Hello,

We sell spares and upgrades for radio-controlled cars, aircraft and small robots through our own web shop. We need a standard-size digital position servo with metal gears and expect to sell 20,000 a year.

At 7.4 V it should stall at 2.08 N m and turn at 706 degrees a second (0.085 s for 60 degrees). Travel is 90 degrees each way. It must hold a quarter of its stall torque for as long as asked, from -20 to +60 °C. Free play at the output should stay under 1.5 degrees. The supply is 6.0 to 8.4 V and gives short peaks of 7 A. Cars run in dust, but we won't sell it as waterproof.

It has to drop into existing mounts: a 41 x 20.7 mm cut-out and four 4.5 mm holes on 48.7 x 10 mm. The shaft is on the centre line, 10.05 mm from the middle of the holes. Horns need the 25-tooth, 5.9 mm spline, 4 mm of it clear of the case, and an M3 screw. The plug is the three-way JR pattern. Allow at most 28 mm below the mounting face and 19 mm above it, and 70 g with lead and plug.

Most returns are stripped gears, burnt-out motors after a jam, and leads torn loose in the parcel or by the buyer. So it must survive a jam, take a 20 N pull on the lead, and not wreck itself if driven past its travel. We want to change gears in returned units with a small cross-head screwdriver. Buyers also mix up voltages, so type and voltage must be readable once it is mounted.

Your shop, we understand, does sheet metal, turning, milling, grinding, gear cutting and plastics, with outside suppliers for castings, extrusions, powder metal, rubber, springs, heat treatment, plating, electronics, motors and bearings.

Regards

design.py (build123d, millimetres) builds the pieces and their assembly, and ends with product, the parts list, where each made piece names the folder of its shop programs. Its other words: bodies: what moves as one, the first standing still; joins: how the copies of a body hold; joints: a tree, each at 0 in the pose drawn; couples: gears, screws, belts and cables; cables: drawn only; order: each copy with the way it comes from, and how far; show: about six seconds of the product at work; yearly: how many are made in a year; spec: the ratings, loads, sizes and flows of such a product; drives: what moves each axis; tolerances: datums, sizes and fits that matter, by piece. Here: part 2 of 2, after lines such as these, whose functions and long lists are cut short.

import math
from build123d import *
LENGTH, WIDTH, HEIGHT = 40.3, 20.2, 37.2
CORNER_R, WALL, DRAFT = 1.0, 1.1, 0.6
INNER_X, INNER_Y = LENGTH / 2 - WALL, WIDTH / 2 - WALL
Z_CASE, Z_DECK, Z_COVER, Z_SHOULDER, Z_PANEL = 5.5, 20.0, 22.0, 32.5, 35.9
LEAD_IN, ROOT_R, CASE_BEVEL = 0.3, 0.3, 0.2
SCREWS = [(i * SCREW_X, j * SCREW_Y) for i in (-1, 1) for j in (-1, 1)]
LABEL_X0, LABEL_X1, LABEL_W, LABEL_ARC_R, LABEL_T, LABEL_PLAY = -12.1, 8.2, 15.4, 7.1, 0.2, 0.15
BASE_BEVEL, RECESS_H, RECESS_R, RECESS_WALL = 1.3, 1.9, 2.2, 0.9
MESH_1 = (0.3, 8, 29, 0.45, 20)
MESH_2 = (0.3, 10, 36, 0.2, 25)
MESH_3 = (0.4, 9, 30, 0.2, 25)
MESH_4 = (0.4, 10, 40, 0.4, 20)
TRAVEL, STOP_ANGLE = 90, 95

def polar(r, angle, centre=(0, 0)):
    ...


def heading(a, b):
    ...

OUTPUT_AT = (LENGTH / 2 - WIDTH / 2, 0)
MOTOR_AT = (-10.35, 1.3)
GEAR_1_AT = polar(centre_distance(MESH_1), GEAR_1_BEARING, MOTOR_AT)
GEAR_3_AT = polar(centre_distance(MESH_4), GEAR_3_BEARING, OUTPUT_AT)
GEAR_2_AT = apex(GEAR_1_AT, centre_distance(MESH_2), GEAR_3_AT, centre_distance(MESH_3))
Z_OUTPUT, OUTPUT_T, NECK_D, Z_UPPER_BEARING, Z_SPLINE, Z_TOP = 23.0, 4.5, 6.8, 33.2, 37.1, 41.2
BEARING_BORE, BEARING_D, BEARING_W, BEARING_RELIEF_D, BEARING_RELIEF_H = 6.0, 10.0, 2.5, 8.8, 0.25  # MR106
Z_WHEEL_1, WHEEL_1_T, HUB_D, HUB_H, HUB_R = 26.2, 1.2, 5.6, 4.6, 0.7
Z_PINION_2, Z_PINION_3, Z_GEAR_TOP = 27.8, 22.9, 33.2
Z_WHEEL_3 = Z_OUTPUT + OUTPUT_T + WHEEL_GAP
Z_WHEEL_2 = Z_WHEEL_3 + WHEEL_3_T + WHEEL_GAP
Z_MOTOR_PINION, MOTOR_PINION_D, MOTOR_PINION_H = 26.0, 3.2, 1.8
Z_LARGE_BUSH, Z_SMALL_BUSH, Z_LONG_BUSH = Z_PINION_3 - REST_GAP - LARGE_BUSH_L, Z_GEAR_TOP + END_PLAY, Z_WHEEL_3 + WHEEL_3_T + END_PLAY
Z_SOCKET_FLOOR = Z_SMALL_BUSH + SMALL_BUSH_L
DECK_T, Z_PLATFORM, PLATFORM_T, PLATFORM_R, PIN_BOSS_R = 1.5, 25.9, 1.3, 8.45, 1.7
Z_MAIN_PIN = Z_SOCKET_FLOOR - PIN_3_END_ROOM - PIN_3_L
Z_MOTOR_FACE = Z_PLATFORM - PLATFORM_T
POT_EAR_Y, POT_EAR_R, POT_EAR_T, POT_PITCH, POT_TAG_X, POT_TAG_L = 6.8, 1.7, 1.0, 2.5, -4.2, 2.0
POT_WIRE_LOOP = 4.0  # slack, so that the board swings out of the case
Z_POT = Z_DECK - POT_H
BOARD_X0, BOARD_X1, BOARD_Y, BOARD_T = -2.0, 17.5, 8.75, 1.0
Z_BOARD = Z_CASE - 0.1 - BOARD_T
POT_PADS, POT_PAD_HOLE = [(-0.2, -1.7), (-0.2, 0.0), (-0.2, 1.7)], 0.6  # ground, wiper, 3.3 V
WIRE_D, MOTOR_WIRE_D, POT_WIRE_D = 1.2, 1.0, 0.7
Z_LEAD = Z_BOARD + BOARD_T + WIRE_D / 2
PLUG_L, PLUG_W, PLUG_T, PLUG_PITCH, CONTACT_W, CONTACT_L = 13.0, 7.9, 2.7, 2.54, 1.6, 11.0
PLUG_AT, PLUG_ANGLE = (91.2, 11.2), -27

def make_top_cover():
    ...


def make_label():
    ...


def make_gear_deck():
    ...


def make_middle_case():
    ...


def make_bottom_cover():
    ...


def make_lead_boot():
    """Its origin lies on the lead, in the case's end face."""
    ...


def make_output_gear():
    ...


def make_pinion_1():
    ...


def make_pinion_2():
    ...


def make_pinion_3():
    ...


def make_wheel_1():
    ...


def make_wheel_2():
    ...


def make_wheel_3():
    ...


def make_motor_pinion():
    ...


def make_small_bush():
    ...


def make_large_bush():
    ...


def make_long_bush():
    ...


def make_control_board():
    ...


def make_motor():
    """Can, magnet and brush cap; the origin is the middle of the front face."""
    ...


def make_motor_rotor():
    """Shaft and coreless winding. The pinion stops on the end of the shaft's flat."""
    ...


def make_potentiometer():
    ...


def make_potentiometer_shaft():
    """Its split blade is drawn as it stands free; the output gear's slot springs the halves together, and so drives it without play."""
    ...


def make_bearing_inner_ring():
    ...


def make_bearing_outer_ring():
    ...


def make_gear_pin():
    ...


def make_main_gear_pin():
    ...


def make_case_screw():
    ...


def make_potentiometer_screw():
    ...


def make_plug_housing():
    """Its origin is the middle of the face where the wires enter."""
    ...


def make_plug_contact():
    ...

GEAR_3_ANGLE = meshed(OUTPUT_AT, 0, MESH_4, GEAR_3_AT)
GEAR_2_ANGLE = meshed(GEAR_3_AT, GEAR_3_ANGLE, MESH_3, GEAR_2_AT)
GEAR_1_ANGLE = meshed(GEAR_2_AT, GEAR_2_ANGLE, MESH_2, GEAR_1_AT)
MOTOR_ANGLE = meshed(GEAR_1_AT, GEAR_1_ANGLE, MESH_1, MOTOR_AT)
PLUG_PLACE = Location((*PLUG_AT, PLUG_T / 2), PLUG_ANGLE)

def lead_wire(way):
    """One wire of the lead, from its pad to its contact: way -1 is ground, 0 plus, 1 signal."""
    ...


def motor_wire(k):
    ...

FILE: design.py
def potentiometer_wire(k):
    """Down from its tag, up through a loop of slack, and down to its pad."""
    tag, pad = (OUTPUT_AT[0] + POT_TAG_X, (k - 1) * POT_PITCH), POT_PADS[k]
    riser = ((tag[0] + pad[0]) / 2, tag[1] - POT_WIRE_LOOP)
    low, high = Z_POT - POT_TAG_L, Z_POT - 0.5

    def turn(a, b, z, side):
        return [(a[0] + b[0]) / 2, (a[1] + b[1]) / 2, z + side * math.dist(a, b) / 2], [*polar(1, heading(a, b)), 0]

    points = [([*tag, low], DOWN), turn(tag, riser, low, -1), ([*riser, low], UP), ([*riser, high], UP), turn(riser, pad, high, 1), ([*pad, high], DOWN), ([*pad, Z_BOARD + BOARD_T], DOWN)]
    return [["case", at, along] for at, along in points]


if __name__ == "__main__":
    small_bush, gear_pin = make_small_bush(), make_gear_pin()
    inner_ring, outer_ring = make_bearing_inner_ring(), make_bearing_outer_ring()
    case_screw, pot_screw, contact = make_case_screw(), make_potentiometer_screw(), make_plug_contact()
    assembly = Compound(children=[
        Location() * make_middle_case(),  # Middle case-1
        Location() * make_gear_deck(),  # Gear deck-1
        Location() * make_top_cover(),  # Top cover-1
        Location() * make_bottom_cover(),  # Bottom cover-1
        Location((0, 0, Z_PANEL - LABEL_T)) * make_label(),  # Label-1
        *[Location((x, y, RECESS_H), (180, 0, 0)) * case_screw for x, y in SCREWS],  # Case screw
        Location((*MOTOR_AT, Z_MOTOR_FACE)) * make_motor(),  # Motor-1
        Location((*MOTOR_AT, Z_MOTOR_FACE), MOTOR_ANGLE) * make_motor_rotor(),  # Motor rotor-1
        Location((*MOTOR_AT, Z_MOTOR_PINION), MOTOR_ANGLE) * make_motor_pinion(),  # Motor pinion-1
        Location((*GEAR_1_AT, Z_WHEEL_1), GEAR_1_ANGLE) * make_wheel_1(),  # First wheel-1
        Location((*GEAR_1_AT, Z_WHEEL_1), GEAR_1_ANGLE) * make_pinion_1(),  # First pinion-1
        Location((*GEAR_2_AT, Z_WHEEL_2), GEAR_2_ANGLE) * make_wheel_2(),  # Second wheel-1
        Location((*GEAR_2_AT, Z_PINION_2), GEAR_2_ANGLE) * make_pinion_2(),  # Second pinion-1
        Location((*GEAR_3_AT, Z_WHEEL_3), GEAR_3_ANGLE) * make_wheel_3(),  # Third wheel-1
        Location((*GEAR_3_AT, Z_PINION_3), GEAR_3_ANGLE) * make_pinion_3(),  # Third pinion-1
        Location((*OUTPUT_AT, Z_OUTPUT)) * make_output_gear(),  # Output gear-1
        *[Location((*at, Z_MOTOR_FACE)) * gear_pin for at in (GEAR_1_AT, GEAR_2_AT)],  # Gear pin
        Location((*GEAR_3_AT, Z_MAIN_PIN)) * make_main_gear_pin(),  # Main gear pin-1
        *[Location((*at, Z_SMALL_BUSH)) * small_bush for at in (GEAR_1_AT, GEAR_2_AT)],  # Small bush
        Location((*GEAR_3_AT, Z_LARGE_BUSH)) * make_large_bush(),  # Large bush-1
        Location((*GEAR_3_AT, Z_LONG_BUSH)) * make_long_bush(),  # Long bush-1
        *[Location((*OUTPUT_AT, z)) * inner_ring for z in (Z_OUTPUT, Z_UPPER_BEARING)],  # Bearing inner ring
        *[Location((*OUTPUT_AT, z)) * outer_ring for z in (Z_OUTPUT, Z_UPPER_BEARING)],  # Bearing outer ring
        Location((*OUTPUT_AT, Z_POT)) * make_potentiometer(),  # Potentiometer-1
        Location((*OUTPUT_AT, Z_POT)) * make_potentiometer_shaft(),  # Potentiometer shaft-1
        *[Location((OUTPUT_AT[0], side * POT_EAR_Y, Z_POT), (180, 0, 0)) * pot_screw for side in (-1, 1)],  # Potentiometer screw
        Location((0, 0, Z_BOARD)) * make_control_board(),  # Control board-1
        Location((LENGTH / 2, 0, Z_LEAD)) * make_lead_boot(),  # Lead boot-1
        PLUG_PLACE * make_plug_housing(),  # Plug housing-1
        *[PLUG_PLACE * Location((0, way * PLUG_PITCH, 0)) * contact for way in (-1, 0, 1)],  # Plug contact
    ])

BLACK, NYLON, BRASS, GEAR_STEEL = "#1c1c1e plastic", "PA6-GF30", "brass C360", "case-hardening steel 16MnCr5"
BRONZE = "phosphor bronze"
MOTOR = "coreless brushed DC motor 15 x 21.5, 7.4 V, 22000 rpm, stall 16 mN m at 5 A, flatted 1 mm shaft"
POTENTIOMETER = "servo potentiometer 5 kOhm, 220 degrees, 3 mm shaft with a split spring blade"
BEARING = "ball bearing MR106 6 x 10 x 2.5"
UP, DOWN = [0, 0, 1], [0, 0, -1]
PLUG_BACK = [*polar(-1, PLUG_ANGLE), 0]
STALL_TORQUE, SPEED = 2.08, 706  # N m and degrees a second, at 7.4 V
SEAT_POSITION, SEAT_BAND = 0.12, [-0.04, 0.03]  # the moulds' core pins are tuned on first shots, to hold the gears' centres
BOSS_BAND, POCKET_BAND = [-0.05, 0.03], [-0.03, 0.07]  # the bearings go on by hand, and add little to the horn's play
NOSE_BAND = [-0.04, 0.04]  # this hole centres the motor until its glue has set
ON_BOSS, IN_POCKET = [*polar(BEARING_BORE / 2, 0, OUTPUT_AT), Z_OUTPUT + 1], [*polar(BEARING_D / 2, 0, OUTPUT_AT), Z_UPPER_BEARING + 1]
IN_NOSE_HOLE = [*MOTOR_AT, Z_PLATFORM - LEAD_IN]

product = {
    "name": "DC-digital metal gear servo",
    "yearly": 20000,
    "pieces": {
        "Middle case": {"folder": "middle_case", "material": "aluminium 6063-T6", "finish": "#b81e3c anodised aluminium"},
        "Gear deck": {"folder": "gear_deck", "material": NYLON, "finish": BLACK},
        "Top cover": {"folder": "top_cover", "material": NYLON, "finish": BLACK},
        "Bottom cover": {"folder": "bottom_cover", "material": NYLON, "finish": BLACK},
        "Label": {"folder": "label", "material": "PET", "finish": "white plastic"},
        "Lead boot": {"folder": "lead_boot", "material": "rubber NBR", "finish": "black rubber"},
        "Motor pinion": {"folder": "motor_pinion", "material": BRASS, "finish": "brass"},
        "First wheel": {"folder": "first_wheel", "material": BRASS, "finish": "brass"},
        "Second wheel": {"folder": "second_wheel", "material": BRONZE, "finish": "#c8a04c bronze"},
        "Third wheel": {"folder": "third_wheel", "material": BRONZE, "finish": "#c8a04c bronze"},
        "First pinion": {"folder": "first_pinion", "material": GEAR_STEEL, "finish": "steel"},
        "Second pinion": {"folder": "second_pinion", "material": GEAR_STEEL, "finish": "steel"},
        "Third pinion": {"folder": "third_pinion", "material": GEAR_STEEL, "finish": "steel"},
        "Output gear": {"folder": "output_gear", "material": GEAR_STEEL, "finish": "steel"},
        "Small bush": {"folder": "small_bush", "material": BRASS, "finish": "brass"},
        "Large bush": {"folder": "large_bush", "material": BRASS, "finish": "brass"},
        "Long bush": {"folder": "long_bush", "material": BRASS, "finish": "brass"},
        "Control board": {"folder": "control_board", "material": "FR4", "finish": "green plastic"},
        "Motor": {"bought": MOTOR, "material": "steel", "finish": "nickel", "grams": 16},
        "Motor rotor": {"bought": MOTOR, "material": "steel", "finish": "copper", "grams": 2},
        "Potentiometer": {"bought": POTENTIOMETER, "material": "PBT-GF30", "finish": "black plastic", "grams": 1.2},
        "Potentiometer shaft": {"bought": POTENTIOMETER, "material": "brass", "finish": "brass", "grams": 0.5},
        "Bearing inner ring": {"bought": BEARING, "material": "bearing steel 100Cr6", "finish": "steel", "grams": 0.2},
        "Bearing outer ring": {"bought": BEARING, "material": "bearing steel 100Cr6", "finish": "steel", "grams": 0.4},
        "Gear pin": {"bought": "hardened dowel pin ISO 8734 1.5 x 10", "material": "bearing steel 100Cr6", "finish": "steel", "grams": 0.14},
        "Main gear pin": {"bought": "hardened dowel pin ISO 8734 2 x 14", "material": "bearing steel 100Cr6", "finish": "steel", "grams": 0.34},
        "Case screw": {"bought": "TAPPING 2x28", "finish": "blackened steel"},
        "Potentiometer screw": {"bought": "TAPPING 1.7x6"},
        "Plug housing": {"bought": "JR servo plug housing, 3 ways, 2.54 mm", "material": "PA6", "finish": "black plastic", "grams": 0.2},
        "Plug contact": {"bought": "JR servo plug crimp contact, female, gold-plated, 22 AWG", "material": "phosphor bronze", "finish": "gold", "grams": 0.1},
    },
    "bodies": {
        "case": ["Middle case-1"],
        # The potentiometer's shaft turns with the output without play: its spring blade presses on both walls of the gear's slot.
        "output": ["Output gear-1", "Bearing outer ring-1", "Bearing inner ring-2", "Potentiometer shaft-1"],
        "third gear": ["Third wheel-1", "Third pinion-1"],
        "second gear": ["Second wheel-1", "Second pinion-1"],
        "first gear": ["First wheel-1", "First pinion-1"],
        "rotor": ["Motor rotor-1", "Motor pinion-1"],
    },
    "joins": [
        ["Motor-1", "Middle case-1", "glue"],
        ["Label-1", "Top cover-1", "glue"],
        ["Motor pinion-1", "Motor rotor-1", "glue"],
        ["First pinion-1", "First wheel-1", "press"],
        ["Second pinion-1", "Second wheel-1", "press"],
        ["Third pinion-1", "Third wheel-1", "press"],
        ["Bearing outer ring-1", "Output gear-1", "press"],
        ["Gear pin-1", "Gear deck-1", "press"],
        ["Gear pin-2", "Gear deck-1", "press"],
        ["Small bush-1", "Top cover-1", "press"],
        ["Small bush-2", "Top cover-1", "press"],
        ["Large bush-1", "Gear deck-1", "press"],
        ["Long bush-1", "Top cover-1", "press"],
        *[[f"Plug contact-{k}", "Plug housing-1", "snap"] for k in (1, 2, 3)],
    ],
    # The range is the controller's; the lug meets its buttresses 5 degrees beyond each end.
    "joints": [
        {"name": "output", "type": "hinge", "on": "case", "moves": "output", "at": [*OUTPUT_AT, Z_UPPER_BEARING], "axis": UP, "range": [-TRAVEL, TRAVEL]},
        {"name": "third gear", "type": "hinge", "on": "case", "moves": "third gear", "at": [*GEAR_3_AT, Z_WHEEL_3], "axis": UP},
        {"name": "second gear", "type": "hinge", "on": "case", "moves": "second gear", "at": [*GEAR_2_AT, Z_WHEEL_2], "axis": UP},
        {"name": "first gear", "type": "hinge", "on": "case", "moves": "first gear", "at": [*GEAR_1_AT, Z_WHEEL_1 + HUB_H], "axis": UP},
        {"name": "rotor", "type": "hinge", "on": "case", "moves": "rotor", "at": [*MOTOR_AT, Z_MOTOR_FACE], "axis": UP},
    ],
    # Teeth, pins and the shaft hole are greased; the grease is not drawn
    "couples": [
        {"follows": "third gear", "drive": "output", "ratio": -MESH_4[2] / MESH_4[1], "between": ["Third pinion-1", "Output gear-1"]},
        {"follows": "second gear", "drive": "third gear", "ratio": -MESH_3[2] / MESH_3[1], "between": ["Second pinion-1", "Third wheel-1"]},
        {"follows": "first gear", "drive": "second gear", "ratio": -MESH_2[2] / MESH_2[1], "between": ["First pinion-1", "Second wheel-1"]},
        {"follows": "rotor", "drive": "first gear", "ratio": -MESH_1[2] / MESH_1[1], "between": ["Motor pinion-1", "First wheel-1"]},
    ],
    "drives": [{"joint": "output", "by": ["Motor-1", "Motor rotor-1"], "rated": STALL_TORQUE / 4, "peak": STALL_TORQUE, "speed": SPEED}],
    # Supply: 6.0 to 8.4 V from the receiver, 5 A at stall, on the red and brown wires to J1; cutting it stops the servo.
    # Logic: 3.3 V, 10 mA, from the regulator on the board.
    # Command: pulses on the orange wire, through J1 to the microcontroller.
    # Motor: the H-bridge on the board, by two wires from J2. It is pulsed at 31 kHz with 0.5 us of dead time; a push-pull driver works its upper gates.
    # Overload: full drive that doesn't move the potentiometer is cut to a quarter after 0.5 s, and the thermistor
    # beside the motor's cradle takes the drive back from 70 C and stops it at 85 C; the firmware is left out
    # Potentiometer: 3.3 V, wiper and ground, by three wires from J3.
    "cables": [
        *[{"d": WIRE_D, "finish": f"{colour} plastic", "through": lead_wire(way)} for way, colour in ((-1, "#3c302c"), (0, "#d8283c"), (1, "#f07850"))],
        *[{"d": MOTOR_WIRE_D, "finish": f"{colour} plastic", "through": motor_wire(k)} for k, colour in enumerate(("black", "red"))],
        *[{"d": POT_WIRE_D, "finish": f"{colour} plastic", "through": potentiometer_wire(k)} for k, colour in enumerate(("black", "white", "red"))],
    ],
    # The lead is threaded through the boot, and all wires are soldered, before the board goes in; the steps list pieces only
    "order": [
        {"put": ["Middle case-1"]},
        {"group": "deck", "steps": [
            {"put": ["Gear deck-1"]},
            {"put": ["Large bush-1"], "from": UP, "travel": 10},
            {"put": ["Potentiometer-1", "Potentiometer shaft-1"], "from": DOWN, "travel": 15},
            {"put": ["Potentiometer screw-1", "Potentiometer screw-2"], "from": DOWN, "travel": 8}]},
        {"put": ["@deck"], "from": UP, "travel": 12},
        {"group": "motor", "steps": [{"put": ["Motor-1", "Motor rotor-1"]}, {"put": ["Motor pinion-1"], "from": UP, "travel": 5}]},
        {"put": ["@motor"], "from": DOWN, "travel": 26},
        {"put": ["Gear pin-1", "Gear pin-2", "Main gear pin-1"], "from": UP, "travel": 12},
        {"group": "output gear", "steps": [
            {"put": ["Output gear-1"]},
            {"put": ["Bearing inner ring-1", "Bearing outer ring-1"], "from": DOWN, "travel": 5}]},
        {"put": ["@output gear"], "from": UP, "travel": 15},
        {"group": "first gear", "steps": [{"put": ["First wheel-1"]}, {"put": ["First pinion-1"], "from": UP, "travel": 7}]},
        {"put": ["@first gear"], "from": UP, "travel": 16},
        {"group": "third gear", "steps": [{"put": ["Third pinion-1"]}, {"put": ["Third wheel-1"], "from": UP, "travel": 5}]},
        {"put": ["@third gear"], "from": UP, "travel": 20},
        {"group": "second gear", "steps": [{"put": ["Second pinion-1"]}, {"put": ["Second wheel-1"], "from": UP, "travel": 4}]},
        {"put": ["@second gear"], "from": UP, "travel": 15},
        {"put": ["Bearing inner ring-2", "Bearing outer ring-2"], "from": UP, "travel": 10},
        {"group": "top", "steps": [{"put": ["Top cover-1"]}, {"put": ["Small bush-1", "Small bush-2", "Long bush-1"], "from": DOWN, "travel": 15}]},
        {"put": ["@top"], "from": UP, "travel": 22},
        {"put": ["Lead boot-1"], "from": DOWN, "travel": 8},
        {"put": ["Control board-1"], "from": DOWN, "travel": 6},
        {"put": ["Bottom cover-1"], "from": DOWN, "travel": 8},
        {"put": [f"Case screw-{k}" for k in (1, 2, 3, 4)], "from": DOWN, "travel": 30},
        {"put": ["Label-1"], "from": UP, "travel": 8},
        {"put": ["Plug housing-1"], "from": UP, "travel": 5},
        {"put": [f"Plug contact-{k}" for k in (1, 2, 3)], "from": PLUG_BACK, "travel": 14},
    ],
    "tolerances": {
        "Gear deck": {
            "datums": [[0, INNER_Y + WALL / 2, Z_COVER], ON_BOSS, IN_NOSE_HOLE],
            "features": [*[{"at": [*at, z], "size": SEAT_BAND, "position": SEAT_POSITION}
                           for at, z in ((GEAR_1_AT, Z_MOTOR_FACE + LEAD_IN), (GEAR_2_AT, Z_PLATFORM), (GEAR_3_AT, Z_LARGE_BUSH + 1))],
                         {"at": ON_BOSS, "size": BOSS_BAND}, {"at": IN_NOSE_HOLE, "size": NOSE_BAND}]},
        "Top cover": {
            "datums": [[0, INNER_Y + WALL / 2, Z_COVER], IN_POCKET, [*GEAR_1_AT, Z_SOCKET_FLOOR - LEAD_IN]],
            "features": [*[{"at": [*at, Z_SOCKET_FLOOR - LEAD_IN], "size": SEAT_BAND, "position": SEAT_POSITION} for at in (GEAR_1_AT, GEAR_2_AT, GEAR_3_AT)],
                         {"at": IN_POCKET, "size": POCKET_BAND}]},
    },
    "show": [
        {"move": {"output": 60}, "seconds": 1},
        {"move": {"output": -60}, "seconds": 1.5},
        {"move": {"output": TRAVEL}, "seconds": 1.5},
        {"move": {"output": -TRAVEL}, "seconds": 1.5},
        {"move": {"output": 0}, "seconds": 1},
    ],
    # The watts are those taken in at the lasting rating, a quarter of the stall torque at full speed; about half of them become heat.
    "spec": {"grams": 62, "volts": 7.4, "watts": 9, "celsius": [-20, 60], "loads": [{"joint": "output", "newton_metres": STALL_TORQUE}]},
}
